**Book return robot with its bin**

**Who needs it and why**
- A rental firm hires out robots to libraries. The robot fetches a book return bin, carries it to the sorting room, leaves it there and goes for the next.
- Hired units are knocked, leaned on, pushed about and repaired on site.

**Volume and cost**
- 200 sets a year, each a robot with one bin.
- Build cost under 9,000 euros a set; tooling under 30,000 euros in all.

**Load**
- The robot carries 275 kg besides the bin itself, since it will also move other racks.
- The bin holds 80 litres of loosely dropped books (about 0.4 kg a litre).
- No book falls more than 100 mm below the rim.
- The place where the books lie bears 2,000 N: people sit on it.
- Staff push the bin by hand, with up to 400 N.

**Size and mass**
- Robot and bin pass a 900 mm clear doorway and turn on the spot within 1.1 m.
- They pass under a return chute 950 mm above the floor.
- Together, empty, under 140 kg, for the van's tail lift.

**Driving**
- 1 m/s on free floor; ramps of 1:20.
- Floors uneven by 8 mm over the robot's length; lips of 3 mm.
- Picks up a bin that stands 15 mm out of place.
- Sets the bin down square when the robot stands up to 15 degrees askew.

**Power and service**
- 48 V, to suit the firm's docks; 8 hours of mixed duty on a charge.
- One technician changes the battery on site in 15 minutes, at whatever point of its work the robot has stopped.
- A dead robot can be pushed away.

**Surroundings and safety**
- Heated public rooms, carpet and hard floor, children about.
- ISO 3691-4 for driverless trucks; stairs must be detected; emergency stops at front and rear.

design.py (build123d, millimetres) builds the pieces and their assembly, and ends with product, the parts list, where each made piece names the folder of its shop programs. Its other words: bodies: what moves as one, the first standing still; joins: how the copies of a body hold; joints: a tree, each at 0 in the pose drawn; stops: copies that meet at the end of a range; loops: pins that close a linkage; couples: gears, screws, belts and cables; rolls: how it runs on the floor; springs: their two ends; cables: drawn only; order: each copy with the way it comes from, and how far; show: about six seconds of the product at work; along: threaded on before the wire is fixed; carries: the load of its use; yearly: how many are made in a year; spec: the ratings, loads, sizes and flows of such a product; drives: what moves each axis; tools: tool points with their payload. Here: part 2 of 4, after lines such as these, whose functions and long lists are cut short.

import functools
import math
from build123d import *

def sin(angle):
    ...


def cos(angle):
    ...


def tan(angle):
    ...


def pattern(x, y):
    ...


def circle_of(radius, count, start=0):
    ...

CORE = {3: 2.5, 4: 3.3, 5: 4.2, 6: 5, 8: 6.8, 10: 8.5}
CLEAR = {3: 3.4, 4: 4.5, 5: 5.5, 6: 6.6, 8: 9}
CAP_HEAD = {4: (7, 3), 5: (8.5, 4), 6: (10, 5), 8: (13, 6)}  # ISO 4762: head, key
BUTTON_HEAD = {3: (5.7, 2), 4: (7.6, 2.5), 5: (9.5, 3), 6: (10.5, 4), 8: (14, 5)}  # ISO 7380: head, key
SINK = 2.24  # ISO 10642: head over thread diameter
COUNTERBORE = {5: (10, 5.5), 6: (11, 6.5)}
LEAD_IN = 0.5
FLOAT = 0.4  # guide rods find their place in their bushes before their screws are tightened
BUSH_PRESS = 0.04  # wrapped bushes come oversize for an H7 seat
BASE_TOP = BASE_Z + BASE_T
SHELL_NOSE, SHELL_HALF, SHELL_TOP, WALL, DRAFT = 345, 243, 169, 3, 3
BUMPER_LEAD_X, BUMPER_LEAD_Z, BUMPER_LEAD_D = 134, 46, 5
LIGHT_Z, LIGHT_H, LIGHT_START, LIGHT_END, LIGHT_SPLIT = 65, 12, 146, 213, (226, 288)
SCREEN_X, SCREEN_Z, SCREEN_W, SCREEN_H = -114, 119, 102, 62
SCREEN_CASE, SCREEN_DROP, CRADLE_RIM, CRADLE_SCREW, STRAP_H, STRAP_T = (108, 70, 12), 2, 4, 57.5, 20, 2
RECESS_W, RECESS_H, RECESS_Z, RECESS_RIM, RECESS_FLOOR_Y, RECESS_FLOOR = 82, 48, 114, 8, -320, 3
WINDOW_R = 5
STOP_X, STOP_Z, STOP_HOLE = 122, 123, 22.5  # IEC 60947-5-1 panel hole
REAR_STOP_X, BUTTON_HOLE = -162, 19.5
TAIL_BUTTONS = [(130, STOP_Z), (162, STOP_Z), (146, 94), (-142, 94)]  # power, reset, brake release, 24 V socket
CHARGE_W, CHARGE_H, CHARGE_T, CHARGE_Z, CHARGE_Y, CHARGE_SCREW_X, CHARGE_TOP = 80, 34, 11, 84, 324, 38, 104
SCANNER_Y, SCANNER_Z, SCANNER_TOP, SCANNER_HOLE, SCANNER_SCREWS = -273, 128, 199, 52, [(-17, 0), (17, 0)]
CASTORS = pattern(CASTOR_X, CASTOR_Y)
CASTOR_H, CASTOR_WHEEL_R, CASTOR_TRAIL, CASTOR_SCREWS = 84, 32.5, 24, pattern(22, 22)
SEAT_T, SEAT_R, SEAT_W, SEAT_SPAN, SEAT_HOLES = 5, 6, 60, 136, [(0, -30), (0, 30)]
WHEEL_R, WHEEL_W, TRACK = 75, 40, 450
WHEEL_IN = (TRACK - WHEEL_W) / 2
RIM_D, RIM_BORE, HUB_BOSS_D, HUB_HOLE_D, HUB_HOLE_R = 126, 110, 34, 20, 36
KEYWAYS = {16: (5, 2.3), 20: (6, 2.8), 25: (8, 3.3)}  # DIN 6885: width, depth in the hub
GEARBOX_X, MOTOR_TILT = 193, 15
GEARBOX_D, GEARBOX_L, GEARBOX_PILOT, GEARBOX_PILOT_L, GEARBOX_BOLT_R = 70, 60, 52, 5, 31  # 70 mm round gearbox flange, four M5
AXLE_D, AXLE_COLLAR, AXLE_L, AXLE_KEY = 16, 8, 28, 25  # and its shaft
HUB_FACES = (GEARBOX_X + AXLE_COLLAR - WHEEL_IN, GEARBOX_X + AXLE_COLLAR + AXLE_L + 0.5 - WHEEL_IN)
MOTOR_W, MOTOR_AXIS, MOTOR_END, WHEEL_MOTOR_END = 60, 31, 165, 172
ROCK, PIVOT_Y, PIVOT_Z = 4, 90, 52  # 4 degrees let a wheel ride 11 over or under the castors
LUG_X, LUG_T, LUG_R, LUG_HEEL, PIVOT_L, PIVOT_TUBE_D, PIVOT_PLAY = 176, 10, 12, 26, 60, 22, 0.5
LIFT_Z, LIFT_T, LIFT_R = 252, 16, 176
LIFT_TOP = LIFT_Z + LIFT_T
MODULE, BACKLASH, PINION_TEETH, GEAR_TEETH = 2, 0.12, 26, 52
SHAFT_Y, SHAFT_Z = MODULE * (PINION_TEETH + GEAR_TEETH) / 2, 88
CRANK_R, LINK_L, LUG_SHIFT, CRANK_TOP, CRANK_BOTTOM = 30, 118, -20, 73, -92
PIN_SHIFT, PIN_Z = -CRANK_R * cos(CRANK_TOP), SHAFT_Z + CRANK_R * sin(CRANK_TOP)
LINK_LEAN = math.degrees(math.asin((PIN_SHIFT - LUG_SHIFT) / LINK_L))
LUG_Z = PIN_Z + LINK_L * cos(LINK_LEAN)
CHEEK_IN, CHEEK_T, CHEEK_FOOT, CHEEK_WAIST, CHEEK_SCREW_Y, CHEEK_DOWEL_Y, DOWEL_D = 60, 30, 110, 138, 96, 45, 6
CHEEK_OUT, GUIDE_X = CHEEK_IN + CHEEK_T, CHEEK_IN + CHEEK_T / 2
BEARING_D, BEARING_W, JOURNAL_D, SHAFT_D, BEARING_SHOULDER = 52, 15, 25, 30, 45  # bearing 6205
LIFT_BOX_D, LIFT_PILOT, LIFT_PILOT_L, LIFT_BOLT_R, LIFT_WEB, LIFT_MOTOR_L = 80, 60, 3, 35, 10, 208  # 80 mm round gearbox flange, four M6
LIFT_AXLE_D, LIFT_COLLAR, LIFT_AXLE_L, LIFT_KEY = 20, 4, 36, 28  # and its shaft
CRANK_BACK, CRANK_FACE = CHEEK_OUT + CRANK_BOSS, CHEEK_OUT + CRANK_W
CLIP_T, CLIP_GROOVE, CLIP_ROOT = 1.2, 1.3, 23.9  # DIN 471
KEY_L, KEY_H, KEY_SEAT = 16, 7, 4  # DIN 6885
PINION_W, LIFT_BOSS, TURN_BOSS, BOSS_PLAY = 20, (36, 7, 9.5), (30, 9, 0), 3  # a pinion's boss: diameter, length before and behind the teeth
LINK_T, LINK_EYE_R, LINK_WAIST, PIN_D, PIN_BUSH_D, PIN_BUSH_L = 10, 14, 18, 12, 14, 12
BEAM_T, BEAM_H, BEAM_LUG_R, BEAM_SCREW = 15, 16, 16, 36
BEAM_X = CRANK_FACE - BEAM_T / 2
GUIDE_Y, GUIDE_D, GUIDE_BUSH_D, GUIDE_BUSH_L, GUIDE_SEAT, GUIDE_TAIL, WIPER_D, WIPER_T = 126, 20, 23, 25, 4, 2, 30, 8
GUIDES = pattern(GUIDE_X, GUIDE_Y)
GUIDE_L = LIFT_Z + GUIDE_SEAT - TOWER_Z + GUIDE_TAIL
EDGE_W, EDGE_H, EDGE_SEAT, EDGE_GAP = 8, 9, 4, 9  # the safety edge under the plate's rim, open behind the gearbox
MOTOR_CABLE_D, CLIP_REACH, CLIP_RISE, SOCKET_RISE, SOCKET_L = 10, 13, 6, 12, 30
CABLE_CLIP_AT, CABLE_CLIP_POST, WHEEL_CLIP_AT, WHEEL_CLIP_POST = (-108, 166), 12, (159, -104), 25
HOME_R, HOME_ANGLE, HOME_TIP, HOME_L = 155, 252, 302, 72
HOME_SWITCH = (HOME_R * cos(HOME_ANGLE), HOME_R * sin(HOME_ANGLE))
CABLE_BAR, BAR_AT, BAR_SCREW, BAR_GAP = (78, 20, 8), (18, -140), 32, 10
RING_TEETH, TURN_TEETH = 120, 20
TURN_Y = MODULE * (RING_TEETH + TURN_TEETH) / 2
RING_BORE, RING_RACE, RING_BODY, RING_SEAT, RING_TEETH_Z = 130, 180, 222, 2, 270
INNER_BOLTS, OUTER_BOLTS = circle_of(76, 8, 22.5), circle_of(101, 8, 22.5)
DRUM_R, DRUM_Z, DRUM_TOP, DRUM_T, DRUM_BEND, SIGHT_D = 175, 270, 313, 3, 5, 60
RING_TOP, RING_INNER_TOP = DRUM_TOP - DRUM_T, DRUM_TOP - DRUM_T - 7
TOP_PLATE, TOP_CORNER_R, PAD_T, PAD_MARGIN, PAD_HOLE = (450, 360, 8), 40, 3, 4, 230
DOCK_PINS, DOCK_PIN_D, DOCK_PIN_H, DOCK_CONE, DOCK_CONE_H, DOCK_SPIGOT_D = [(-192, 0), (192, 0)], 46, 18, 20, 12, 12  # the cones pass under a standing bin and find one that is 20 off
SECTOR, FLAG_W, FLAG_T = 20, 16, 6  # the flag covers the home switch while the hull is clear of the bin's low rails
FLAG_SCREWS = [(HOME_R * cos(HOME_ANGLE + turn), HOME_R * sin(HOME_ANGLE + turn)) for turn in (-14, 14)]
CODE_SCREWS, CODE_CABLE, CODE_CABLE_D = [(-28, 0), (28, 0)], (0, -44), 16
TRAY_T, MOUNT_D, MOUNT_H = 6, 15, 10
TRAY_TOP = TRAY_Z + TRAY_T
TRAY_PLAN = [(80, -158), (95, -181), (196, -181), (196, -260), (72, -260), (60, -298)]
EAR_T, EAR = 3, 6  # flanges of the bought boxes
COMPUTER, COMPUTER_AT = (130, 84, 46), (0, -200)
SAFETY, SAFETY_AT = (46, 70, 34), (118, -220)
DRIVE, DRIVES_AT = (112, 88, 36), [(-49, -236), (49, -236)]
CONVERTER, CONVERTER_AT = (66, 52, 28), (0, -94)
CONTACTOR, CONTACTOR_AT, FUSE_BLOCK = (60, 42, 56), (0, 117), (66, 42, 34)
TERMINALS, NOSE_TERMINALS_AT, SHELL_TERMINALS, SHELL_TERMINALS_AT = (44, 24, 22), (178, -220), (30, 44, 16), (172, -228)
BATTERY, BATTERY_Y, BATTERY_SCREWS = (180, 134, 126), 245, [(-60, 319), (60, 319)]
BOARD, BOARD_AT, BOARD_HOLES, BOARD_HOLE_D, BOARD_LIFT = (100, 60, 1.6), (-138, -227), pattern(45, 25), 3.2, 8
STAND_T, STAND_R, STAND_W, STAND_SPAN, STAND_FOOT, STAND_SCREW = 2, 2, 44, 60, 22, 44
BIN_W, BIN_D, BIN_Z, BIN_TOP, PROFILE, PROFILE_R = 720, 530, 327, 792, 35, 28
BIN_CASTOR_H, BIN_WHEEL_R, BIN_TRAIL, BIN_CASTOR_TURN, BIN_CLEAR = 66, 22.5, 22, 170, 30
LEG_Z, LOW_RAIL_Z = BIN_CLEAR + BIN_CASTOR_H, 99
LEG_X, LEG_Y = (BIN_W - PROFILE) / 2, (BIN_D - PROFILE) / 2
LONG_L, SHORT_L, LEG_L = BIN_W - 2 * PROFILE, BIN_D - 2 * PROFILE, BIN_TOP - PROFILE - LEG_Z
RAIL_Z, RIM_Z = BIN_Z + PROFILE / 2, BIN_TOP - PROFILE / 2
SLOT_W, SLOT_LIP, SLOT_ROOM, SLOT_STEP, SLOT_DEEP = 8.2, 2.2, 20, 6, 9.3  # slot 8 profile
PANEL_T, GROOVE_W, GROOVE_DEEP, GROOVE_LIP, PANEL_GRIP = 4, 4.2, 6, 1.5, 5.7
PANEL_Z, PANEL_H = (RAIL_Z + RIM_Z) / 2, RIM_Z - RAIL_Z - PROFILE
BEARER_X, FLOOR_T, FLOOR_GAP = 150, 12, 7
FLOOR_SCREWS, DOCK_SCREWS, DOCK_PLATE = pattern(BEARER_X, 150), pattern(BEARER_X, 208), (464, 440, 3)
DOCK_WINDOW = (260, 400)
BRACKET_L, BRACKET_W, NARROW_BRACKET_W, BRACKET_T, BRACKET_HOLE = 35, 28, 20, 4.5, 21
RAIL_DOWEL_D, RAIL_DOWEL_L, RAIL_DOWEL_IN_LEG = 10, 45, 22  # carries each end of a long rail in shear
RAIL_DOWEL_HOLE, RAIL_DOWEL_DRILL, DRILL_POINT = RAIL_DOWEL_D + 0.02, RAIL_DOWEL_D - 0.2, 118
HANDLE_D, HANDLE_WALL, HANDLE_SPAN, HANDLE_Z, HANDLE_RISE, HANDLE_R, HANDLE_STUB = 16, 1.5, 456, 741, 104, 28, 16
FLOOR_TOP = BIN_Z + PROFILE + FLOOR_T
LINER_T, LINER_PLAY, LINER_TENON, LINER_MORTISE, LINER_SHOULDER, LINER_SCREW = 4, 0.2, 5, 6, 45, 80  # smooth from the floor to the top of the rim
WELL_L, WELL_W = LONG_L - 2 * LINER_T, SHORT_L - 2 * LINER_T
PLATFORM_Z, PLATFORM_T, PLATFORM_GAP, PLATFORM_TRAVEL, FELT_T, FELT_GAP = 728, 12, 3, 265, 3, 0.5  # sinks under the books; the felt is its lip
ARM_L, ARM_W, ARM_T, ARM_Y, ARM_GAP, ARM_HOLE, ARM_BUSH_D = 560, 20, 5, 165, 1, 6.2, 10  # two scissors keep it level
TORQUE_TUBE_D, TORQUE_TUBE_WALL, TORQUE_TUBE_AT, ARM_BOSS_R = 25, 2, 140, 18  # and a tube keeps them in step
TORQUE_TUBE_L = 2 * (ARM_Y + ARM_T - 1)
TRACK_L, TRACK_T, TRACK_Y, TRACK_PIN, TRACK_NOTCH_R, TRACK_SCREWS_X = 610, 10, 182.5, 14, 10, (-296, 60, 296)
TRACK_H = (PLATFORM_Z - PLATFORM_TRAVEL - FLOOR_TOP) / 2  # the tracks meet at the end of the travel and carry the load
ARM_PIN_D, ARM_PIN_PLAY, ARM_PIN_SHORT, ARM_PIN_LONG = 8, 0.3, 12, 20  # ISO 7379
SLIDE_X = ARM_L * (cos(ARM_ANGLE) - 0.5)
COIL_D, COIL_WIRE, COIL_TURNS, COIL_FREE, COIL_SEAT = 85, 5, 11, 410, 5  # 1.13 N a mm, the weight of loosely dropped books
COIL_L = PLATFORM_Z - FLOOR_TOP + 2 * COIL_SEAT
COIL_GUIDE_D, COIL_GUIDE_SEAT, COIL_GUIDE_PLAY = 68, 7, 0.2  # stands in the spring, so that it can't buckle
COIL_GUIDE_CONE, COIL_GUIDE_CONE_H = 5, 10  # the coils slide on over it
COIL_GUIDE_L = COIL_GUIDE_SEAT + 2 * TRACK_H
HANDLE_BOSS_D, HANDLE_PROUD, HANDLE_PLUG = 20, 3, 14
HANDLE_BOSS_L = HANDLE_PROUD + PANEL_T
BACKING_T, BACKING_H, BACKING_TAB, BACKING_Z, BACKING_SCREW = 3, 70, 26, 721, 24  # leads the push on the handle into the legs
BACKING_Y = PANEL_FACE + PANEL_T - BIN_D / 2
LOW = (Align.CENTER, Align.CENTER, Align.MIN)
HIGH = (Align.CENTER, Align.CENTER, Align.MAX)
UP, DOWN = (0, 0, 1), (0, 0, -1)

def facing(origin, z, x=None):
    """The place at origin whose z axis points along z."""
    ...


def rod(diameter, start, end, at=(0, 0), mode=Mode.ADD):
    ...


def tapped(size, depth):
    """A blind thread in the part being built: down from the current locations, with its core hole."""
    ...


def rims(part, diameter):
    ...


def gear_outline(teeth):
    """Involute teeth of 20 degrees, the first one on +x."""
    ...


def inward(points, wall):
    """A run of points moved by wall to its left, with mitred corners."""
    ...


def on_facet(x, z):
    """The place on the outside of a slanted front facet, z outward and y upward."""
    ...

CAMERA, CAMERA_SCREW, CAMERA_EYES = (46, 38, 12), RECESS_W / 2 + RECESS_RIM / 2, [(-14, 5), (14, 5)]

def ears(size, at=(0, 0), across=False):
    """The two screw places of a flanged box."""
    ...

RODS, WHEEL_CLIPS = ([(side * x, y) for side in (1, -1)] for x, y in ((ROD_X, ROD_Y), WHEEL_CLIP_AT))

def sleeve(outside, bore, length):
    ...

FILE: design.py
def make_link():
    with BuildPart() as link:
        with BuildSketch() as outline:
            Rectangle(LINK_L, LINK_WAIST, align=(Align.MIN, Align.CENTER))
            with Locations((0, 0), (LINK_L, 0)):
                Circle(LINK_EYE_R)
            fillet(outline.vertices().filter_by(lambda v: abs(abs(v.Y) - LINK_WAIST / 2) < 0.01), LINK_EYE_R)
            with Locations((0, 0), (LINK_L, 0)):
                Circle(PIN_BUSH_D / 2, mode=Mode.SUBTRACT)
        extrude(amount=LINK_T)
    return link.part


def make_lift_beam():
    drop, end = LIFT_Z - LUG_Z, SHAFT_Y + BEAM_LUG_R + 6
    with BuildPart() as beam:
        with BuildSketch() as outline:
            half = [(SHAFT_Y - 2 * BEAM_LUG_R, -BEAM_H), (SHAFT_Y - BEAM_LUG_R + 3, -drop - BEAM_LUG_R), (SHAFT_Y + BEAM_LUG_R - 3, -drop - BEAM_LUG_R), (end, -6), (end, 0)]
            Polygon(*half, *[(-x, y) for x, y in reversed(half)], align=None)
            fillet(outline.vertices().filter_by(lambda v: v.Y < -BEAM_H + 1), 10)
            with Locations((-SHAFT_Y, -drop), (SHAFT_Y, -drop)):
                Circle(5, mode=Mode.SUBTRACT)
        extrude(amount=BEAM_T)
        with Locations(*[facing((side * BEAM_SCREW, 0, BEAM_T / 2), (0, 1, 0)) for side in (1, -1)]):
            Hole(3, BEAM_H + 2)
    return beam.part


def make_guide_rod():
    with BuildPart() as guide:
        Cylinder(GUIDE_D / 2 - 0.015, GUIDE_L, align=LOW)
        chamfer(guide.edges().filter_by(GeomType.CIRCLE), LEAD_IN)
        with Locations((0, 0, GUIDE_L)):
            tapped(8, 16)
    return guide.part


def make_wiper():
    return sleeve(WIPER_D, GUIDE_D - 0.4, WIPER_T)


BEAM_SCREWS = [(x, LUG_SHIFT + y) for x, y in pattern(BEAM_X, BEAM_SCREW)]
TURN_BOLTS = [(x, TURN_Y + y) for x, y in circle_of(GEARBOX_BOLT_R, 4, 45)]
BAR_SCREWS = [(BAR_AT[0] + side * BAR_SCREW, BAR_AT[1]) for side in (-1, 1)]


def make_lift_plate():
    with BuildPart() as plate:
        Cylinder(LIFT_R, LIFT_T, align=LOW)
        rod(RING_RACE - 1, LIFT_T - RING_SEAT, LIFT_T, mode=Mode.SUBTRACT)
        add(sleeve(2 * LIFT_R, 2 * (LIFT_R - EDGE_W), EDGE_SEAT), mode=Mode.SUBTRACT)
        rod(GEARBOX_PILOT, 0, GEARBOX_PILOT_L + 0.5, (0, TURN_Y), Mode.SUBTRACT)
        with Locations((0, 0, LIFT_T)):
            for diameter, spots in ((6, INNER_BOLTS), (4, CODE_SCREWS + BAR_SCREWS), (12, [HOME_SWITCH]), (CODE_CABLE_D, [CODE_CABLE]), (TURN_BOSS[0] + 2 * BOSS_PLAY, [(0, TURN_Y)])):
                with Locations(*spots):
                    Hole(diameter / 2)
            for size, spots in ((6, BEAM_SCREWS), (5, TURN_BOLTS)):
                with Locations(*spots):
                    CounterBoreHole(CLEAR[size] / 2, COUNTERBORE[size][0] / 2, COUNTERBORE[size][1])
        with Locations(*[facing((x, y, 0), DOWN) for x, y in GUIDES]):
            CounterBoreHole(CLEAR[8] / 2, (GUIDE_D + FLOAT) / 2, GUIDE_SEAT)
        chamfer(rims(plate, GUIDE_D + FLOAT).group_by(Axis.Z)[0] + rims(plate, GEARBOX_PILOT).group_by(Axis.Z)[0], LEAD_IN)
    return plate.part


def make_cable_bar():
    with BuildPart() as bar:
        with BuildSketch():
            RectangleRounded(*CABLE_BAR[:2], 3)
            with GridLocations(2 * BAR_SCREW, 0, 2, 1):
                Circle(CLEAR[4] / 2, mode=Mode.SUBTRACT)
        extrude(amount=CABLE_BAR[2])
    return bar.part


# ---------------------------------------------------------------- turntable


def make_drum():
    height = DRUM_TOP - DRUM_Z
    with BuildPart() as drum:
        Cylinder(DRUM_R, height, align=LOW)
        fillet(drum.edges().group_by(Axis.Z)[0], DRUM_BEND + DRUM_T)
        offset(amount=-DRUM_T, openings=drum.faces().sort_by(Axis.Z)[-1])
        with BuildSketch():
            Circle(SIGHT_D / 2)
            with Locations(*OUTER_BOLTS):
                Circle(CLEAR[6] / 2)
            with Locations(*[(x, -y) for x, y in FLAG_SCREWS]):
                Circle(CLEAR[4] / 2)
        extrude(amount=DRUM_T, mode=Mode.SUBTRACT)
    return drum.part


def make_top_plate():
    with BuildPart() as plate:
        with BuildSketch():
            RectangleRounded(*TOP_PLATE[:2], TOP_CORNER_R)
            Circle(SIGHT_D / 2, mode=Mode.SUBTRACT)
            with Locations(*DOCK_PINS):
                Circle(DOCK_SPIGOT_D / 2, mode=Mode.SUBTRACT)
            with Locations(*FLAG_SCREWS):
                Circle(2, mode=Mode.SUBTRACT)
        extrude(amount=TOP_PLATE[2])
        with Locations(*[(x, y, TOP_PLATE[2]) for x, y in OUTER_BOLTS]):
            CounterSinkHole(CLEAR[6] / 2, SINK * 6 / 2, counter_sink_angle=90)
    return plate.part


def make_home_flag():
    with BuildPart() as flag:
        with BuildSketch(Plane.XZ.rotated((0, 0, HOME_ANGLE - SECTOR))):
            with Locations((HOME_R, FLAG_T / 2)):
                Rectangle(FLAG_W, FLAG_T)
        revolve(axis=Axis.Z, revolution_arc=2 * SECTOR)
        with Locations(*[facing((x, y, 0), DOWN) for x, y in FLAG_SCREWS]):
            CounterSinkHole(CLEAR[4] / 2, SINK * 4 / 2, FLAG_T, 90)
    return flag.part


def make_top_pad():
    with BuildPart() as pad:
        with BuildSketch():
            RectangleRounded(TOP_PLATE[0] - 2 * PAD_MARGIN, TOP_PLATE[1] - 2 * PAD_MARGIN, TOP_CORNER_R - PAD_MARGIN)
            Circle(PAD_HOLE / 2, mode=Mode.SUBTRACT)
            with Locations(*DOCK_PINS):
                Circle(DOCK_PIN_D / 2 + 2, mode=Mode.SUBTRACT)
        extrude(amount=PAD_T)
    return pad.part


def make_docking_pin():
    with BuildPart() as pin:
        Cylinder(DOCK_PIN_D / 2, DOCK_PIN_H, align=LOW)
        chamfer(pin.edges().group_by(Axis.Z)[-1], DOCK_CONE, DOCK_CONE_H, reference=pin.faces().sort_by(Axis.Z)[-1])
        rod(DOCK_SPIGOT_D + 0.04, 1 - TOP_PLATE[2], 0)
        chamfer(pin.edges().group_by(Axis.Z)[0], LEAD_IN)
    return pin.part


# ---------------------------------------------------------------- electronics tray

MOUNTS = [(x + dx, y + dy) for x, y in CASTORS[2:] for dx, dy in SEAT_HOLES]
TRAY_SCREWS = ears(COMPUTER, COMPUTER_AT) + ears(SAFETY, SAFETY_AT) + ears(TERMINALS, NOSE_TERMINALS_AT, across=True)
STAND_SCREWS = [(-STAND_SCREW, SCANNER_Y), (STAND_SCREW, SCANNER_Y)]
BOARD_SCREWS = [(BOARD_AT[0] + x, BOARD_AT[1] + y) for x, y in BOARD_HOLES]


def make_tray():
    with BuildPart() as tray:
        with BuildSketch() as plan:
            Polygon(*[(-x, y) for x, y in TRAY_PLAN], *reversed(TRAY_PLAN), align=None)
            fillet(plan.vertices(), 6)
            for diameter, spots in ((CLEAR[4], MOUNTS), (4, TRAY_SCREWS + STAND_SCREWS), (3, BOARD_SCREWS)):
                with Locations(*spots):
                    Circle(diameter / 2, mode=Mode.SUBTRACT)
        extrude(amount=TRAY_T)
    return tray.part


def make_scanner_stand():
    height, half = SCANNER_Z - TRAY_TOP, STAND_SPAN / 2
    outside = [(half + STAND_FOOT, STAND_T), (half, STAND_T), (half, height), (-half, height), (-half, STAND_T), (-half - STAND_FOOT, STAND_T)]
    inside = inward(outside, STAND_T)
    with BuildPart() as stand:
        with BuildSketch(Plane.XZ) as section:
            Polygon(*outside, *reversed(inside), align=None)
            for radius, corners in ((STAND_R, [outside[1], outside[4], inside[2], inside[3]]), (STAND_R + STAND_T, [inside[1], inside[4], outside[2], outside[3]])):
                fillet([section.vertices().sort_by_distance(corner)[0] for corner in corners], radius)
        extrude(amount=STAND_W / 2, both=True)
        with Locations(*SCANNER_SCREWS, (-STAND_SCREW, 0), (STAND_SCREW, 0)):
            Cylinder(CLEAR[4] / 2, height, align=LOW, mode=Mode.SUBTRACT)
    return stand.part


def make_io_board():
    with BuildPart() as board:
        with BuildSketch():
            Rectangle(*BOARD[:2])
            with Locations(*BOARD_HOLES):
                Circle(BOARD_HOLE_D / 2, mode=Mode.SUBTRACT)
        extrude(amount=BOARD[2])
    return board.part


# ---------------------------------------------------------------- book bin


@functools.cache
def profile(round_corner):
    """The two extrusions: x points out of the bin. Both have a groove for the walls near the outer face."""
    half, groove = PROFILE / 2, PROFILE / 2 - GROOVE_LIP - GROOVE_W / 2
    side = [(half, SLOT_W / 2), (half - SLOT_LIP, SLOT_W / 2), (half - SLOT_LIP, SLOT_ROOM / 2), (half - SLOT_STEP, SLOT_ROOM / 2), (half - SLOT_DEEP, SLOT_ROOM / 2 - SLOT_DEEP + SLOT_STEP)]
    with BuildSketch() as section:
        Rectangle(PROFILE, PROFILE)
        if round_corner:
            fillet(section.vertices().sort_by_distance((half, half))[0], PROFILE_R)
        fillet(section.vertices().filter_by(lambda v: abs(v.X) > half - 0.1 and abs(v.Y) > half - 0.1), 0.6)
        with PolarLocations(0, *((2, 180, 180) if round_corner else (4,))):
            Polygon(*side, *[(x, -y) for x, y in reversed(side)], align=None, mode=Mode.SUBTRACT)
        Circle(CORE[10] / 2, mode=Mode.SUBTRACT)
        with Locations((groove, (half - GROOVE_DEEP / 2) * (-1 if round_corner else 1))):
            Rectangle(GROOVE_W, GROOVE_DEEP, mode=Mode.SUBTRACT)
        if round_corner:
            with Locations((GROOVE_DEEP / 2 - half, groove)):
                Rectangle(GROOVE_DEEP, GROOVE_W, mode=Mode.SUBTRACT)
            with Locations((11, -3.5), (-3.5, 11)):
                Circle(3.5, mode=Mode.SUBTRACT)
    return section.sketch


def length_of(round_corner, length):
    with BuildPart() as bar:
        extrude(profile(round_corner), amount=length / 2, both=True)
    return bar.part


LEG_DOWEL_SEATS = [facing((x * PROFILE / 2, y * PROFILE / 2, RAIL_Z - LEG_Z - LEG_L / 2), (x, y, 0)) for x, y in ((-1, 0), (0, -1))]  # one leg suits all corners


def make_bin_leg():
    with BuildPart() as leg:
        add(length_of(True, LEG_L))
        rod(10, -LEG_L / 2, 20 - LEG_L / 2, mode=Mode.SUBTRACT)
        with Locations(*LEG_DOWEL_SEATS):
            Hole(RAIL_DOWEL_HOLE / 2, RAIL_DOWEL_IN_LEG + 0.5)
            with Locations(facing((0, 0, -RAIL_DOWEL_IN_LEG - 0.5), DOWN)):
                Cone(RAIL_DOWEL_DRILL / 2, 0, RAIL_DOWEL_DRILL / 2 / tan(DRILL_POINT / 2), align=LOW, mode=Mode.SUBTRACT)
    return leg.part


def make_long_rim():
    return length_of(True, LONG_L)


def make_short_rim():
    return length_of(True, SHORT_L)


def make_long_rail():
    with BuildPart() as rail:
        add(length_of(False, LONG_L))
        with Locations((0, 0, LONG_L / 2), facing((0, 0, -LONG_L / 2), DOWN)):
            Hole(RAIL_DOWEL_HOLE / 2, RAIL_DOWEL_L - RAIL_DOWEL_IN_LEG + 0.5)
    return rail.part


def make_short_rail():
    return length_of(False, SHORT_L)


def bin_wall(width, holes=()):
    with BuildPart() as wall:
        with BuildSketch():
            Rectangle(width + 2 * PANEL_GRIP, PANEL_H + 2 * PANEL_GRIP)
            with Locations(*[(side * (width / 2 + PANEL_GRIP), PANEL_H / 2 + PANEL_GRIP) for side in (1, -1)]):
                Rectangle(2 * GROOVE_DEEP + 1, 2 * GROOVE_DEEP + 1, mode=Mode.SUBTRACT)
            for spot in holes:
                with Locations(spot):
                    Circle(HANDLE_BOSS_D / 2 + 0.5, mode=Mode.SUBTRACT)
        extrude(amount=PANEL_T)
    return wall.part


def make_front_wall():
    return bin_wall(LONG_L, [(side * HANDLE_SPAN / 2, HANDLE_Z - PANEL_Z) for side in (1, -1)])


def make_rear_wall():
    return bin_wall(LONG_L)


def make_side_wall():
    return bin_wall(SHORT_L)


TRACK_SCREWS = [(x, side * TRACK_Y) for side in (1, -1) for x in TRACK_SCREWS_X]
MORTISES = [((0, side * (SHORT_L - LINER_MORTISE) / 2), LONG_L, 0) for side in (1, -1)] + [((side * (LONG_L - LINER_MORTISE) / 2, 0), WELL_W, 90) for side in (1, -1)]  # middle, panel, way


def make_bin_floor():
    with BuildPart() as floor:
        with BuildSketch():
            Rectangle(BIN_W - 2 * FLOOR_GAP, BIN_D - 2 * FLOOR_GAP)
            with Locations(*pattern(LEG_X - BRACKET_L / 2, LEG_Y)):
                RectangleRounded(PROFILE + BRACKET_L + 3, PROFILE + 3, 3.5, mode=Mode.SUBTRACT)
        extrude(amount=FLOOR_T)
        with BuildSketch(Plane.XY.offset(FLOOR_T)):
            for spot, length, turn in MORTISES:
                with Locations(spot):
                    SlotCenterToCenter(length - 2 * LINER_SHOULDER, LINER_MORTISE, rotation=turn)
        extrude(amount=-LINER_TENON - 0.5, mode=Mode.SUBTRACT)
        with Locations((0, 0, FLOOR_T)):
            Hole(COIL_D / 2 + 1, COIL_SEAT)
            Hole((COIL_GUIDE_D + COIL_GUIDE_PLAY) / 2, COIL_GUIDE_SEAT)
        with Locations(*[(x, y, FLOOR_T) for x, y in FLOOR_SCREWS]):
            CounterSinkHole(CLEAR[6] / 2, SINK * 6 / 2, counter_sink_angle=90)
        with Locations(*[facing((x, y, 0), DOWN) for x, y in TRACK_SCREWS]):
            CounterSinkHole(CLEAR[5] / 2, SINK * 5 / 2, counter_sink_angle=90)
    return floor.part


def liner_screws(width):
    return [(side * (width / 2 - LINER_SCREW), RIM_Z - FLOOR_TOP) for side in (1, -1)]


def liner_panel(width):
    """Its tenon stands in the floor, and two screws hold it to the rim."""
    with BuildPart() as panel:
        with BuildSketch():
            Rectangle(width - 2 * LINER_PLAY, BIN_TOP - FLOOR_TOP, align=(Align.CENTER, Align.MIN))
            Rectangle(width - 2 * LINER_SHOULDER, 2 * LINER_TENON)
        extrude(amount=LINER_T)
        with Locations(*[(x, y, LINER_T) for x, y in liner_screws(width)]):
            CounterSinkHole(CLEAR[4] / 2, SINK * 4 / 2, counter_sink_angle=90)
    return panel.part


def make_long_liner():
    return liner_panel(LONG_L)


def make_short_liner():
    return liner_panel(WELL_W)


def make_platform():
    with BuildPart() as platform:
        with BuildSketch():
            RectangleRounded(WELL_L - 2 * PLATFORM_GAP, WELL_W - 2 * PLATFORM_GAP, 3)
        extrude(amount=PLATFORM_T)
        with Locations(facing((0, 0, 0), DOWN)):
            Hole(COIL_D / 2 + 1, COIL_SEAT)
        with Locations(*[(x, y, PLATFORM_T) for x, y in TRACK_SCREWS]):
            CounterSinkHole(CLEAR[5] / 2, SINK * 5 / 2, counter_sink_angle=90)
    return platform.part


def make_platform_felt():
    with BuildPart() as felt:
        with BuildSketch():
            RectangleRounded(WELL_L - 2 * FELT_GAP, WELL_W - 2 * FELT_GAP, 2)
            with Locations(*TRACK_SCREWS):
                Circle(SINK * 5 / 2 + 0.4, mode=Mode.SUBTRACT)
        extrude(amount=FELT_T)
    return felt.part


def make_scissor_track():
    """Lies on y = 0, with a hole for one arm and a slot for the other; the notch clears the middle pin."""
    start, end = SLIDE_X + ARM_PIN_PLAY / 2, ARM_L / 2 + 1
    with BuildPart() as track:
        with BuildSketch():
            Rectangle(TRACK_L, TRACK_H, align=(Align.CENTER, Align.MIN))
            with Locations((-ARM_L / 2, TRACK_PIN)):
                Circle((ARM_PIN_D + ARM_PIN_PLAY) / 2, mode=Mode.SUBTRACT)
            with Locations(((start + end) / 2, TRACK_PIN)):
                SlotCenterToCenter(end - start, ARM_PIN_D + ARM_PIN_PLAY, mode=Mode.SUBTRACT)
            with Locations((0, TRACK_H)):
                Circle(TRACK_NOTCH_R, mode=Mode.SUBTRACT)
        extrude(amount=TRACK_T / 2, both=True)
        with Locations(*[facing((x, 0, 0), (0, -1, 0)) for x in TRACK_SCREWS_X]):
            tapped(5, 16)
    return track.part


def scissor_arm(inner):
    with BuildPart() as arm:
        with BuildSketch():
            SlotCenterToCenter(ARM_L, ARM_W)
            if inner:
                with Locations((TORQUE_TUBE_AT, 0)):
                    Circle(ARM_BOSS_R)
                    Circle(TORQUE_TUBE_D / 2 + 0.1, mode=Mode.SUBTRACT)
            Circle((ARM_HOLE if inner else ARM_BUSH_D) / 2, mode=Mode.SUBTRACT)
            with GridLocations(ARM_L, 0, 2, 1):
                Circle(ARM_HOLE / 2, mode=Mode.SUBTRACT)
        extrude(amount=ARM_T / 2, both=True)
    return arm.part


def make_inner_arm():
    return scissor_arm(inner=True)


def make_outer_arm():
    return scissor_arm(inner=False)


def make_torque_tube():
    return sleeve(TORQUE_TUBE_D, TORQUE_TUBE_D - 2 * TORQUE_TUBE_WALL, TORQUE_TUBE_L)


def make_platform_spring():
    return sleeve(COIL_D, COIL_D - 2 * COIL_WIRE, COIL_L)


def make_spring_guide():
    with BuildPart() as guide:
        Cylinder(COIL_GUIDE_D / 2, COIL_GUIDE_L, align=LOW)
        chamfer(guide.edges().group_by(Axis.Z)[-1], COIL_GUIDE_CONE, COIL_GUIDE_CONE_H, reference=guide.faces().sort_by(Axis.Z)[-1])
        chamfer(guide.edges().group_by(Axis.Z)[0], LEAD_IN)
    return guide.part


def make_docking_plate():
    with BuildPart() as plate:
        with BuildSketch():
            RectangleRounded(*DOCK_PLATE[:2], TOP_CORNER_R)
            RectangleRounded(*DOCK_WINDOW, 20, mode=Mode.SUBTRACT)
            with Locations(*DOCK_PINS):
                Circle(DOCK_PIN_D / 2 + 0.4, mode=Mode.SUBTRACT)
            with Locations(*DOCK_SCREWS):
                Circle(CLEAR[6] / 2, mode=Mode.SUBTRACT)
        extrude(amount=DOCK_PLATE[2])
    return plate.part


def make_handle():
    x, reach = HANDLE_SPAN / 2, HANDLE_STUB + HANDLE_R
    with BuildPart() as handle:
        with BuildLine() as path:
            FilletPolyline((-x, 0, 0), (-x, -reach, 0), (-x, -reach, HANDLE_RISE), (x, -reach, HANDLE_RISE), (x, -reach, 0), (x, 0, 0), radius=HANDLE_R)
        with BuildSketch(Plane((-x, 0, 0), z_dir=(0, -1, 0))):
            Circle(HANDLE_D / 2)
            Circle(HANDLE_D / 2 - HANDLE_WALL, mode=Mode.SUBTRACT)
        sweep(path=path.wire())
    return handle.part


def make_handle_end():
    with BuildPart() as end:
        Cylinder(HANDLE_BOSS_D / 2, HANDLE_BOSS_L, align=LOW)
        rod(HANDLE_D - 2 * HANDLE_WALL - 0.2, 0, HANDLE_BOSS_L + HANDLE_PLUG)
        chamfer(end.edges().group_by(Axis.Z)[-1], LEAD_IN)
        rod(8, 0, HANDLE_BOSS_L + HANDLE_PLUG, mode=Mode.SUBTRACT)
    return end.part


def make_backing_strip():
    with BuildPart() as strip:
        with BuildSketch(Plane.XZ):
            with Locations((0, BACKING_TAB)):
                RectangleRounded(LONG_L, 2 * BACKING_TAB, 2 * BACKING_T)
                RectangleRounded(LONG_L - 2 * BACKING_T, 2 * (BACKING_TAB - BACKING_T), BACKING_T, mode=Mode.SUBTRACT)
            Rectangle(LONG_L, 2 * BACKING_TAB, mode=Mode.INTERSECT)
        extrude(amount=BACKING_H / 2, both=True)
        with Locations(*[(side * HANDLE_SPAN / 2, BACKING_Z - HANDLE_Z, BACKING_T) for side in (1, -1)]):
            Hole(CLEAR[8] / 2, BACKING_T)
        with Locations(*[facing((x, y, -LEG_Y - BACKING_Y), (x, 0, 0)) for x, y in pattern(LONG_L / 2, BACKING_SCREW)]):
            Hole(CLEAR[6] / 2, BACKING_T)
    return strip.part


# ---------------------------------------------------------------- standard parts


def screw(size, length, head, key, top):
    """A socket screw from the half section of its head."""
    with BuildPart() as part:
        with BuildSketch(Plane.XZ):
            Polygon((0, -length), (0.4 * size, -length), (size / 2, 0.1 * size - length), *head, (0, top), align=None)
        revolve(axis=Axis.Z)
        with BuildSketch(Plane.XY.offset(top)):
            RegularPolygon(key / 2, 6, major_radius=False)
        extrude(amount=-0.45 * size, mode=Mode.SUBTRACT)
    return part.part


@functools.cache
def cap_screw(size, length):
    head, key = CAP_HEAD[size]
    return screw(size, length, [(size / 2, 0), (head / 2, 0), (head / 2, 0.9 * size), (0.45 * head, size)], key, size)


@functools.cache
def button_screw(size, length):
    head, key = BUTTON_HEAD[size]
    return screw(size, length, [(size / 2, 0), (head / 2, 0), (head / 2, 0.08 * size), (0.42 * head, 0.33 * size), (0.26 * head, 0.55 * size)], key, 0.55 * size)


@functools.cache
def sunk_screw(size, length):
    return screw(size, length, [(size / 2, (1 - SINK) * size / 2), (SINK * size / 2, 0)], BUTTON_HEAD[size][1], 0)


def make_tapping_screw():
    return screw(2.9, 9.5, [(1.45, 0), (2.75, 0), (2.75, 1.4), (1.8, 2.4)], 2, 2.4)


def shoulder_screw(diameter, shoulder):
    size, length, neck, head, height, key = {8: (6, 11, 4.6, 13, 5.5, 4), 12: (10, 16, 8, 18, 8, 6)}[diameter]  # ISO 7379
    relief, radius = -2 - size / 10, diameter / 2 - 0.015
    shoulder += 0.2
    section = [(size / 2, relief), (neck / 2, relief), (neck / 2, 0), (radius, 0), (radius, shoulder), (head / 2, shoulder), (head / 2, shoulder + height - 0.7), (head / 2 - 0.7, shoulder + height)]
    return screw(size, length, section, key, shoulder + height)


def make_nut():
    with BuildPart() as nut:
        with BuildSketch():
            RegularPolygon(5, 6, major_radius=False)
        extrude(amount=5.2)
        Hole(3)
    return nut.part


def dowel(diameter, length):
    with BuildPart() as pin:
        Cylinder(diameter / 2, length, align=LOW)
        chamfer(rims(pin, diameter), diameter / 10)
    return pin.part


def make_key():
    with BuildPart() as key:
        with BuildSketch():
            SlotOverall(KEY_L, KEYWAYS[JOURNAL_D][0])
        extrude(amount=KEY_H)
    return key.part


def make_circlip():
    root = CLIP_ROOT
    with BuildPart() as clip:
        with BuildSketch():
            with Locations((0.6, 0)):
                Circle(root / 2 + 2.2)
            with Locations((-root / 2 - 1.6, 3), (-root / 2 - 1.6, -3)):
                Circle(2.3)
                Circle(1, mode=Mode.SUBTRACT)
            Circle(root / 2, mode=Mode.SUBTRACT)
            Rectangle(root, 1.6, align=(Align.MAX, Align.CENTER), mode=Mode.SUBTRACT)
        extrude(amount=CLIP_T)
    return clip.part


def make_bearing_inner():
    return sleeve(33.6, JOURNAL_D, BEARING_W)


def make_bearing_outer():
    return sleeve(BEARING_D, 34.2, BEARING_W)


def make_guide_bush():
    return sleeve(GUIDE_BUSH_D + BUSH_PRESS, GUIDE_D + 0.03, GUIDE_BUSH_L)


def flanged_bush(bore, outside, length, flange):
    with BuildPart() as bush:
        rod(flange, 0, 1)
        rod(outside + BUSH_PRESS, 1 - length, 0)
        rod(bore + 0.03, 1 - length, 1, mode=Mode.SUBTRACT)
    return bush.part


def make_link_bush():
    return flanged_bush(PIN_D, PIN_BUSH_D, PIN_BUSH_L, 20)


def standoff(size, flats, length, stud):
    with BuildPart() as part:
        with BuildSketch():
            RegularPolygon(flats / 2, 6, major_radius=False)
        extrude(amount=length)
        rod(size, -stud, 0)
        rod(size, length - min(2 * size, length - 2), length, mode=Mode.SUBTRACT)
    return part.part


def make_rubber_mount():
    with BuildPart() as mount:
        rod(MOUNT_D, 0, MOUNT_H)
        rod(4, -SEAT_T, 0)
        rod(4, MOUNT_H - 5, MOUNT_H, mode=Mode.SUBTRACT)
    return mount.part


def make_cable_clip():
    with BuildPart() as clip:
        with Locations((-CLIP_REACH / 2 + 2.5, 0)):
            Box(CLIP_REACH + 5, 10, 2, align=LOW)
        Cylinder(CLEAR[4] / 2, 2, align=LOW, mode=Mode.SUBTRACT)
        with Locations(facing((-CLIP_REACH, 0, CLIP_RISE), (0, 1, 0))):
            Cylinder(MOTOR_CABLE_D / 2 + 1.5, 10)
            Cylinder(MOTOR_CABLE_D / 2, 10, mode=Mode.SUBTRACT)
        with Locations((-CLIP_REACH, 0, CLIP_RISE)):
            Box(MOTOR_CABLE_D - 3, 10, MOTOR_CABLE_D, align=LOW, mode=Mode.SUBTRACT)
    return clip.part


def make_grommet():
    grip = LIFT_T - RING_SEAT
    with BuildPart() as grommet:
        rod(CODE_CABLE_D, 0, grip)
        rod(CODE_CABLE_D + 2.5, -1.5, 0)
        rod(CODE_CABLE_D + 2.5, grip, grip + 1.5)
        rod(CODE_CABLE_D - 5, -1.5, grip + 1.5, mode=Mode.SUBTRACT)
    return grommet.part


def hammer_nut(size):
    with BuildPart() as nut:
        Cylinder(8, 4.2, align=HIGH)
        chamfer(nut.edges().group_by(Axis.Z)[0], 1.8)
        Box(7.8, 16, 4.2, align=HIGH, mode=Mode.INTERSECT)
        rod(7.8, 0, 1.6)
        rod(size, -4.2, 1.6, mode=Mode.SUBTRACT)
    return nut.part


def corner_bracket(width):
    with BuildPart() as bracket:
        with BuildSketch(Plane.XZ):
            Polygon((0, 0), (BRACKET_L, 0), (BRACKET_L, BRACKET_T), (BRACKET_T, BRACKET_L), (0, BRACKET_L), align=None)
        extrude(amount=width / 2, both=True)
        with Locations((BRACKET_T, 0, BRACKET_T)):
            Box(BRACKET_L, width - 6, BRACKET_L, align=(Align.MIN, Align.CENTER, Align.MIN), mode=Mode.SUBTRACT)
        with Locations((BRACKET_HOLE, 0, BRACKET_T), facing((BRACKET_T, 0, BRACKET_HOLE), (1, 0, 0))):
            Hole(CLEAR[6] / 2, BRACKET_T)
    return bracket.part


def make_corner_cap():
    with BuildPart() as cap:
        Box(PROFILE, PROFILE, PROFILE)
        fillet(cap.edges().sort_by_distance((PROFILE, PROFILE, PROFILE))[:3], PROFILE_R)
        with Locations(*[facing(Vector(way) * (PROFILE / 2), way) for way in ((-1, 0, 0), (0, -1, 0), DOWN)]):
            Cylinder(CORE[10] / 2 + 0.02, 20, align=LOW)
    return cap.part


# ---------------------------------------------------------------- bought units

WHEEL_SHAFT, LIFT_SHAFT = (AXLE_D, AXLE_COLLAR, AXLE_L, AXLE_KEY, 5), (LIFT_AXLE_D, LIFT_COLLAR, LIFT_AXLE_L, LIFT_KEY, 6)  # diameter, collar, length, key, end thread
WHEEL_SOCKET_AT, TURN_SOCKET_AT, LIFT_SOCKET_AT = (105, 16), (60, 11), 128  # along the motor, and off its middle

def servo_body(start, end):
    """A 60 mm servo along z: flange, stator, brake and encoder cap."""
    with BuildPart() as servo:
        for low, high, corner in ((start, start + 10, 3), (start + 10, end - 52, 9), (end - 52, end - 50, 12), (end - 50, end - 14, 9), (end - 14, end, 14)):
            with BuildSketch(Plane.XY.offset(low)) as section:
                Rectangle(MOTOR_W, MOTOR_W)
                chamfer(section.vertices(), corner)
            extrude(amount=high - low)
    return servo.part


def shaft_room(pilot, length, bolt_radius, size):
    rod(pilot - 0.02, 0, length)
    rod(25.1, -26, length, mode=Mode.SUBTRACT)
    rod(32.1, -20.1, -9.9, mode=Mode.SUBTRACT)
    for spot in circle_of(bolt_radius, 4, 45):
        rod(size, -12, 0, spot, Mode.SUBTRACT)


def make_motor_socket():
    """The angled socket with its plug, standing on z = 0; the cable leaves along x."""
    with BuildPart() as socket:
        rod(16, 0, SOCKET_RISE)
        with Locations(facing((0, 0, SOCKET_RISE), (1, 0, 0))):
            rod(17, -10, SOCKET_L)
    return socket.part


def angle_gearmotor(end, *sockets):
    with BuildPart() as case:
        rod(GEARBOX_D, -GEARBOX_L, 0)
        chamfer(case.edges().group_by(Axis.Z)[0], 5)
        with Locations(facing((0, 0, -MOTOR_AXIS), (1, 0, 0), (0, 1, 0))):
            rod(MOTOR_W - 6, 0, 40)
            add(servo_body(40, end))
        for socket in sockets:
            add(socket * make_motor_socket())
        shaft_room(GEARBOX_PILOT, GEARBOX_PILOT_L, GEARBOX_BOLT_R, 5)
    return case.part


def make_wheel_gearmotor():
    return angle_gearmotor(WHEEL_MOTOR_END)


TURN_SOCKET = facing((TURN_SOCKET_AT[0], MOTOR_W / 2, -MOTOR_AXIS - TURN_SOCKET_AT[1]), (0, 1, 0), (1, 0, 0))
LIFT_SOCKET = facing((0, MOTOR_W / 2, -LIFT_SOCKET_AT), (0, 1, 0), (-1, 0, 0))


def make_turn_gearmotor():
    return angle_gearmotor(MOTOR_END, TURN_SOCKET)


def make_lift_gearmotor():
    with BuildPart() as case:
        rod(LIFT_BOX_D, -82, 0)
        chamfer(case.edges().group_by(Axis.Z)[0], 5)
        with Locations(facing((0, 0, 0), DOWN, (1, 0, 0))):
            add(servo_body(82, LIFT_MOTOR_L))
        with Locations(LIFT_SOCKET):
            add(make_motor_socket())
        shaft_room(LIFT_PILOT, LIFT_PILOT_L, LIFT_BOLT_R, 6)
    return case.part


def output_shaft(diameter, collar, length, key, size):
    width, depth = KEYWAYS[diameter]
    with BuildPart() as shaft:
        rod(25, -25, collar)
        rod(32, -20, -10)
        rod(diameter - 0.01, collar, collar + length)
        chamfer(shaft.edges().group_by(Axis.Z)[-1], LEAD_IN)
        with BuildSketch(Plane.YZ):
            with Locations((0, collar + length / 2)):
                SlotOverall(key, width - 0.02, rotation=90)
        extrude(amount=diameter / 2 + depth - 0.3)
        rod(size, collar + length - 15, collar + length, mode=Mode.SUBTRACT)
    return shaft.part


def make_safety_edge():
    with BuildPart() as edge:
        with BuildSketch(Plane.XZ.rotated((0, 0, 90 + EDGE_GAP))) as section:
            with Locations((LIFT_R, 0)):
                Rectangle(EDGE_W, EDGE_H, align=(Align.MAX, Align.MAX))
            fillet(section.vertices().group_by(Axis.Y)[0], 3)
        revolve(axis=Axis.Z, revolution_arc=360 - 2 * EDGE_GAP)
    return edge.part


def make_tyre():
    with BuildPart() as tyre:
        add(sleeve(2 * WHEEL_R, RIM_D - 0.08, WHEEL_W))
        fillet(rims(tyre, 2 * WHEEL_R), 3)
    return tyre.part


def raceway(gap):
    z = (LIFT_TOP + RING_TOP) / 2
    with BuildPart() as ridge:
        with BuildSketch(Plane.XZ):
            Polygon((RING_RACE / 2 - 2, z - 7 - gap), (RING_RACE / 2 + 5 + gap, z), (RING_RACE / 2 - 2, z + 7 + gap), align=None)
        revolve(axis=Axis.Z)
    return ridge.part


def make_slewing_inner():
    with BuildPart() as ring:
        rod(RING_RACE - 1.05, LIFT_TOP - RING_SEAT, RING_INNER_TOP)
        add(raceway(0))
        with Locations((0, 0, RING_INNER_TOP)):
            Hole(RING_BORE / 2)
            with Locations(*INNER_BOLTS):
                CounterBoreHole(CLEAR[6] / 2, COUNTERBORE[6][0] / 2, 8)
    return ring.part


def make_slewing_outer():
    with BuildPart() as ring:
        rod(RING_BODY, RING_TEETH_Z, RING_TOP)
        extrude(gear_outline(RING_TEETH).moved(Pos(0, 0, RING_TEETH_Z)), amount=PINION_W - 2, dir=UP)
        rod(RING_RACE, RING_TEETH_Z, RING_TOP, mode=Mode.SUBTRACT)
        add(raceway(0.1), mode=Mode.SUBTRACT)
        with Locations(*[(x, y, RING_TOP) for x, y in OUTER_BOLTS]):
            Hole(3, 18)
    return ring.part


def make_castor_plate():
    with BuildPart() as plate:
        with BuildSketch():
            RectangleRounded(58, 58, 6)
            with Locations(*CASTOR_SCREWS):
                Circle(2.5, mode=Mode.SUBTRACT)
        extrude(amount=-5)
        rod(16, -13.5, -5)
        rod(24, -13.5, -10.6)
    return plate.part


def make_castor_fork():
    axle = CASTOR_WHEEL_R - CASTOR_H
    with BuildPart() as fork:
        rod(52, -14.5, -5.1)
        with BuildSketch(Plane.XZ):
            Polygon((-22, -14), (CASTOR_TRAIL - 9, axle - 7), (CASTOR_TRAIL + 9, axle - 7), (24, -14), align=None)
        extrude(amount=4, both=True)
        with Locations(facing((CASTOR_TRAIL, 0, axle), (0, 1, 0))):
            rod(10, -20, 20)
            rod(15, -21.5, -20)
            rod(15, 20, 21.5)
        rod(16.1, -13.6, -5, mode=Mode.SUBTRACT)
        rod(24.2, -13.6, -10.5, mode=Mode.SUBTRACT)
    return fork.part


def castor_wheel(radius, start, end, bore):
    with BuildPart() as wheel:
        rod(2 * radius, start, end)
        fillet(rims(wheel, 2 * radius), 3)
        rod(bore, start, end, mode=Mode.SUBTRACT)
    return wheel.part


def make_castor_wheel():
    return castor_wheel(CASTOR_WHEEL_R, 4.2, 19.9, 10.1)


def make_bin_castor_head():
    with BuildPart() as head:
        rod(34, -4, 0)
        rod(10, 0, 15)
        rod(12, -8.4, -4)
        rod(17, -8.4, -6.4)
    return head.part


def make_bin_castor_fork():
    axle = BIN_WHEEL_R - BIN_CASTOR_H
    with BuildPart() as fork:
        with BuildSketch(Plane.XZ) as side:
            Polygon((-15, -4.2), (-13, -22), (BIN_TRAIL - 4, axle - 9), (BIN_TRAIL + 10, axle - 3), (15, -14), (15, -4.2), align=None)
            fillet(side.vertices().filter_by(lambda v: v.Y < axle), 5)
        extrude(amount=13, both=True)
        rod(36, -12, -4.2)
        with Locations((0, 0, -6.2)):
            Box(80, 22, 60, align=HIGH, mode=Mode.SUBTRACT)
        with BuildSketch(Plane.XZ):  # the brake pedal, released
            Polygon((-10, -19), (-10, -16), (-24, -10), (-35, -2), (-37, -4), (-25, -13), align=None)
        extrude(amount=11, both=True)
        with Locations(facing((BIN_TRAIL, 0, axle), (0, 1, 0))):
            rod(6, -13, 13)
            rod(10, 13, 15)
            rod(10, -15, -13)
        rod(12.2, -7, -4, mode=Mode.SUBTRACT)
    return fork.part


def make_bin_castor_wheel():
    with BuildPart() as wheel:
        add(castor_wheel(BIN_WHEEL_R, -9, 9, 6.2))
        with Locations((0, 0, -10.8)):
            add(sleeve(14, 6.2, 21.6))
    return wheel.part


def flanged_box(size, sockets=(), fins=0):
    """A boxed unit on two ears; sockets are (x, y, z, length, width, height)."""
    with BuildPart() as box:
        with BuildSketch():
            RectangleRounded(size[0] + 4 * EAR, min(size[1], 40), 3)
            with Locations(*ears(size)):
                Circle(CLEAR[4] / 2, mode=Mode.SUBTRACT)
        extrude(amount=EAR_T)
        with BuildSketch():
            RectangleRounded(*size[:2], 2)
        extrude(amount=size[2])
        if fins:
            with Locations((0, 0, size[2])):
                with GridLocations(0, size[1] / (fins + 1), 1, fins):
                    Box(size[0], 4, 5, align=HIGH, mode=Mode.SUBTRACT)
        for x, y, z, *block in sockets:
            with Locations((x, y, z)):
                Box(*block)
    return box.part


def make_computer():
    ports = [(x, COMPUTER[1] / 2, 26, 16, 6, 13) for x in (-48, -24, 0, 24, 48)] + [(x, y, 26, 6, 16, 13) for x, y in pattern(COMPUTER[0] / 2, 28)]
    return flanged_box(COMPUTER, ports + [(56, -32, COMPUTER[2] + 2, 8, 8, 16)], fins=9)


def make_safety_controller():
    return flanged_box(SAFETY, [(0, side * 27, SAFETY[2], 40, 10, 16) for side in (1, -1)] + [(SAFETY[0] / 2, 0, 16, 4, 24, 12)])


def make_servo_drive():
    return flanged_box(DRIVE, [(end * (DRIVE[0] / 2 - 10), y, DRIVE[2], 20, 20, 26) for end in (1, -1) for y in (-33, -11, 11, 33)])


def make_converter():
    return flanged_box(CONVERTER, [(end * (CONVERTER[0] / 2 - 6), 0, CONVERTER[2], 12, 36, 12) for end in (1, -1)], fins=5)


def make_contactor():
    return flanged_box(CONTACTOR, [(x, y, CONTACTOR[2], 14, 14, 16) for x, y in pattern(16, 10)] + [(-CONTACTOR[0] / 2, 14, 30, 8, 10, 10)])


def make_fuse_block():
    return flanged_box(FUSE_BLOCK, [(x, 0, FUSE_BLOCK[2], 11, 20, 8) for x in (-21, -7, 7, 21)])


def make_terminal_box():
    return flanged_box(TERMINALS)


def make_shell_terminals():
    with BuildPart() as box:
        with BuildSketch():
            RectangleRounded(*SHELL_TERMINALS[:2], 2)
        extrude(amount=-SHELL_TERMINALS[2])
    return box.part


def make_battery():
    with BuildPart() as pack:
        with BuildSketch():
            RectangleRounded(*BATTERY[:2], 5)
        extrude(amount=BATTERY[2])
        chamfer(pack.faces().sort_by(Axis.Z)[-1].edges(), 4)
        with BuildSketch():
            with Locations(*[(x, y - BATTERY_Y) for x, y in BATTERY_SCREWS]):
                Rectangle(24, 15)
                Circle(CLEAR[5] / 2, mode=Mode.SUBTRACT)
        extrude(amount=EAR_T)
        with Locations(*[(side * BATTERY[0] / 2, 42, 97) for side in (1, -1)]):  # main plug; plug for CAN and the power button
            Box(32, 28, 30)
        with Locations((0, BATTERY[1] / 2, 102)):  # charging socket
            Box(24, 36, 14)
    return pack.part


def make_charging_block():
    with BuildPart() as block:
        Box(CHARGE_W + 8, CHARGE_T, CHARGE_TOP - BASE_TOP, align=LOW)
        with GridLocations(2 * CHARGE_SCREW_X, 0, 2, 1):
            Hole(CLEAR[5] / 2)
        with Locations(facing((0, CHARGE_T / 2, CHARGE_Z - BASE_TOP), (0, 1, 0))):  # the pilot contact
            rod(5, 0, 2)
        with Locations(*[Pos(0, -CHARGE_Y, -BASE_TOP) * pad for pad in CHARGE_PADS]):
            add(make_charging_pad(), mode=Mode.SUBTRACT)
    return block.part


def make_charging_pad():
    with BuildPart() as pad:
        with BuildSketch():
            RectangleRounded(30, CHARGE_H - 8, 3)
        extrude(amount=2.5)
        rod(8, -3, 0)
        rod(14, -5, -3)  # the stud that is moulded into the block
    return pad.part


def make_scanner():
    neck = SHELL_TOP - SCANNER_Z
    with BuildPart() as scanner:
        with BuildSketch():
            RectangleRounded(50, 50, 8)
        extrude(amount=neck - WALL - 2)
        with BuildSketch(Plane.XZ):
            top = SCANNER_TOP - SCANNER_Z
            Polygon((0, 0), (24, 0), (24, neck + 2), (21.5, neck + 7), (19, top - 4), (19.5, top - 4), (19, top), (8, top), (7, top + 3), (0, top + 3), align=None)
        revolve(axis=Axis.Z)
        for spot in SCANNER_SCREWS:
            rod(4, 0, 8, spot, Mode.SUBTRACT)
    return scanner.part


def make_rear_scanner():
    top = SCANNER_TOP - SHELL_TOP
    with BuildPart() as scanner:
        with BuildSketch(Plane.XZ):
            Polygon((0, 0), (26, 0), (26, 12), (21.5, 14), (19, top), (0, top), align=None)
        revolve(axis=Axis.Z)
        for spot in SCANNER_SCREWS:
            rod(4, 0, 8, spot, Mode.SUBTRACT)
    return scanner.part


def make_depth_camera():
    with BuildPart() as camera:
        Box(CAMERA[0] + 8, CAMERA[1] + 4, CAMERA[2], align=HIGH)
        Box(*CAMERA[:2], RECESS_FLOOR + 5, align=LOW)
        with BuildSketch():
            SlotCenterToCenter(2 * CAMERA_SCREW, 9)
            with GridLocations(2 * CAMERA_SCREW, 0, 2, 1):
                Circle(1.6, mode=Mode.SUBTRACT)
        extrude(amount=-2)
        with Locations((0, -10, RECESS_FLOOR + 5)):
            add(sleeve(17, 12, 5))
    return camera.part


def make_camera_eye():
    with BuildPart() as eye:
        rod(6, 0, 1.5)
        fillet(eye.edges().group_by(Axis.Z)[-1], 1)
    return eye.part


def make_code_camera():
    with BuildPart() as camera:
        add(flanged_box((2 * (CODE_SCREWS[1][0] - EAR), 40, 20)))
        rod(18, 20, 32)
        with Locations((0, 0, 20)):
            with PolarLocations(15, 6):
                Cylinder(2.5, 4, align=LOW)
    return camera.part


def make_screen_case():
    with BuildPart() as case:
        with BuildSketch(Plane.XY.offset(-WALL)):
            with Locations((0, -SCREEN_DROP)):
                RectangleRounded(*SCREEN_CASE[:2], 5)
        extrude(amount=-SCREEN_CASE[2])
    return case.part


def make_screen_glass():
    with BuildPart() as glass:
        with BuildSketch(Plane.XY.offset(-WALL)):
            RectangleRounded(SCREEN_W - 2.5, SCREEN_H - 1.2, WINDOW_R)
        extrude(amount=WALL - 0.5)
    return glass.part


def make_stop_body():
    with BuildPart() as body:
        rod(29.5, 0, 11)
        fillet(body.edges().group_by(Axis.Z)[-1], 1.2)
        rod(22, -13, 0)
        rod(18.3, 5, 11, mode=Mode.SUBTRACT)
    return body.part


def make_stop_head():
    with BuildPart() as head:
        rod(30, 20, 39)
        fillet(head.edges().group_by(Axis.Z)[-1], 9.5)
        rod(18, 10.2, 21)
    return head.part


def make_stop_contacts():
    with BuildPart() as contacts:
        with Locations((0, 0, -13)):
            Box(29.5, 29.5, 6, align=HIGH)
            with GridLocations(10, 0, 2, 1):
                Box(9.7, 38, 34, align=HIGH)
    return contacts.part


def ring_nut(thread):
    with BuildPart() as nut:
        add(sleeve(thread + 7, thread, 6))
        with PolarLocations(thread / 2 + 3.5, 12):
            Cylinder(1.4, 6, align=LOW, mode=Mode.SUBTRACT)
    return nut.part


def make_power_button():
    with BuildPart() as button:
        rod(22, 0, 2)
        rod(15, 2, 3)
        rod(19, -28, 0)
    return button.part


def make_tail_socket():
    with BuildPart() as socket:
        rod(22, 0, 2)
        rod(19, -28, 0)
        rod(12, -10, 2, mode=Mode.SUBTRACT)
        for x in (-3, 3):
            rod(2, -11, -2, (x, 0))
    return socket.part


def make_key_switch():
    with BuildPart() as switch:
        rod(22, 0, 4)
        rod(19, -28, 0)
        with Locations((0, 0, 4)):
            Box(2, 8, 8, mode=Mode.SUBTRACT)
    return switch.part


def barrel_sensor(thread, length, nut):
    """A threaded sensor with its face at z = 0 and its lock nut seated that far behind."""
    with BuildPart() as sensor:
        rod(thread, -length, 0)
        with BuildSketch(Plane.XY.offset(-nut)):
            RegularPolygon(thread / 2 + 2.5, 6, major_radius=False)
        extrude(amount=-4)
    return sensor.part


def make_sensor_plug():
    with BuildPart() as plug:
        rod(18, -8, 0)
        fillet(rims(plug, 18), 2)
    return plug.part


def make_speaker():
    with BuildPart() as speaker:
        with BuildSketch(Plane.XZ):
            Polygon((22, 0), (25, 0), (25, 1.5), (19.5, 8.5), (12.5, 8.5), (12.5, 16), (0, 16), (0, 5), (9, 7), align=None)
        revolve(axis=Axis.Z)
    return speaker.part


# ---------------------------------------------------------------- places

SIDES = (1, -1)  # the robot's left, its right
HALF_TURN = Rot(0, 0, 180)
ENDS = (Location(), HALF_TURN)  # front, rear


def upright(spots, z):
    return [Pos(x, y, z) for x, y in spots]


def hanging(spots, z):
    return [facing((x, y, z), DOWN) for x, y in spots]


def outward(side, x, y, z, angle=0):
    """A place on a cross axis, z outward; its x axis is turned by angle from the tail towards the top."""
    return facing((side * x, y, z), (side, 0, 0), (0, cos(angle), sin(angle)))


def sidewall(side, x, y=0, z=0):
    """The place of an upright plate along the robot, y up and z outward."""
    return facing((side * x, y, z), (side, 0, 0), (0, side, 0))


CORNERS = [(side, end * SHAFT_Y) for side in SIDES for end in (-1, 1)]
GEARMOTORS = [outward(side, GEARBOX_X, 0, WHEEL_R, MOTOR_TILT) for side in SIDES]
LIFT_MOTOR = outward(1, CHEEK_OUT - LIFT_WEB, 0, SHAFT_Z)
LIFT_OUTPUT = LIFT_MOTOR * Rot(0, 0, CRANK_TOP * GEAR_TEETH / PINION_TEETH + 180 / PINION_TEETH)
CLIP_POSTS = [facing((CHEEK_IN, *CABLE_CLIP_AT), (-1, 0, 0), UP), *[facing((x, y, BASE_TOP), UP, (x, 0, 0)) for x, y in WHEEL_CLIPS]]
CLIPS = [post * Pos(0, 0, height) for post, height in zip(CLIP_POSTS, (CABLE_CLIP_POST, WHEEL_CLIP_POST, WHEEL_CLIP_POST))]
TURN_MOTOR = facing((0, TURN_Y, LIFT_Z), UP, (0, -1, 0))
TURN_OUTPUT = TURN_MOTOR * Rot(0, 0, 180 / TURN_TEETH)
WHEELS = [place * Pos(0, 0, WHEEL_IN - GEARBOX_X) for place in GEARMOTORS]
LIFT_PINION, TURN_PINION = LIFT_OUTPUT * Pos(0, 0, LIFT_COLLAR), TURN_OUTPUT * Pos(0, 0, AXLE_COLLAR)
CAPS = [wheel * Pos(0, 0, HUB_FACES[1]) for wheel in WHEELS] + [TURN_PINION * Pos(0, 0, PINION_W + sum(TURN_BOSS[1:]))]
PINION_CAP = LIFT_PINION * Pos(0, 0, PINION_W + sum(LIFT_BOSS[1:]))
WHEEL_SOCKETS = [Pos(side * (GEARBOX_X - MOTOR_AXIS - WHEEL_SOCKET_AT[1]), 0, WHEEL_R) * Rot(MOTOR_TILT, 0, 0) * facing((0, WHEEL_SOCKET_AT[0], MOTOR_W / 2), UP, (0, -1, 0)) for side in SIDES]
PIVOTS = [outward(side, LUG_X, PIVOT_Y, PIVOT_Z) for side in SIDES]
PIVOT_TUBES = [pivot * Pos(0, 0, 1 + PIVOT_PLAY) for pivot in PIVOTS]
CRANKS = [outward(side, CHEEK_OUT, y, SHAFT_Z, -CRANK_TOP) for side, y in CORNERS]
LINKS = [outward(side, CRANK_FACE + 1, y + PIN_SHIFT, PIN_Z, 90 + LINK_LEAN) for side, y in CORNERS]
EYES = [link * Pos(x, 0, 0) for x in (0, LINK_L) for link in LINKS]
CASTOR_HEADS = [Pos(x, y, CASTOR_H) * Rot(0, 0, 90) for x, y in CASTORS]
LIGHTS = [end * Pos(0, 0, LIGHT_Z) * Rot(0, flip, 0) for end in ENDS for flip in (0, 180)]
STOPS = [on_facet(STOP_X, STOP_Z), HALF_TURN * on_facet(REAR_STOP_X, STOP_Z)]
SCREEN, BUMPER_LEAD = on_facet(SCREEN_X, SCREEN_Z), on_facet(BUMPER_LEAD_X, BUMPER_LEAD_Z)
BUTTONS = POWER, RESET, RELEASE, TAIL_SOCKET = [HALF_TURN * on_facet(x, z) for x, z in TAIL_BUTTONS]
CRADLE = SCREEN * facing((0, 0, -WALL), DOWN, (-1, 0, 0))
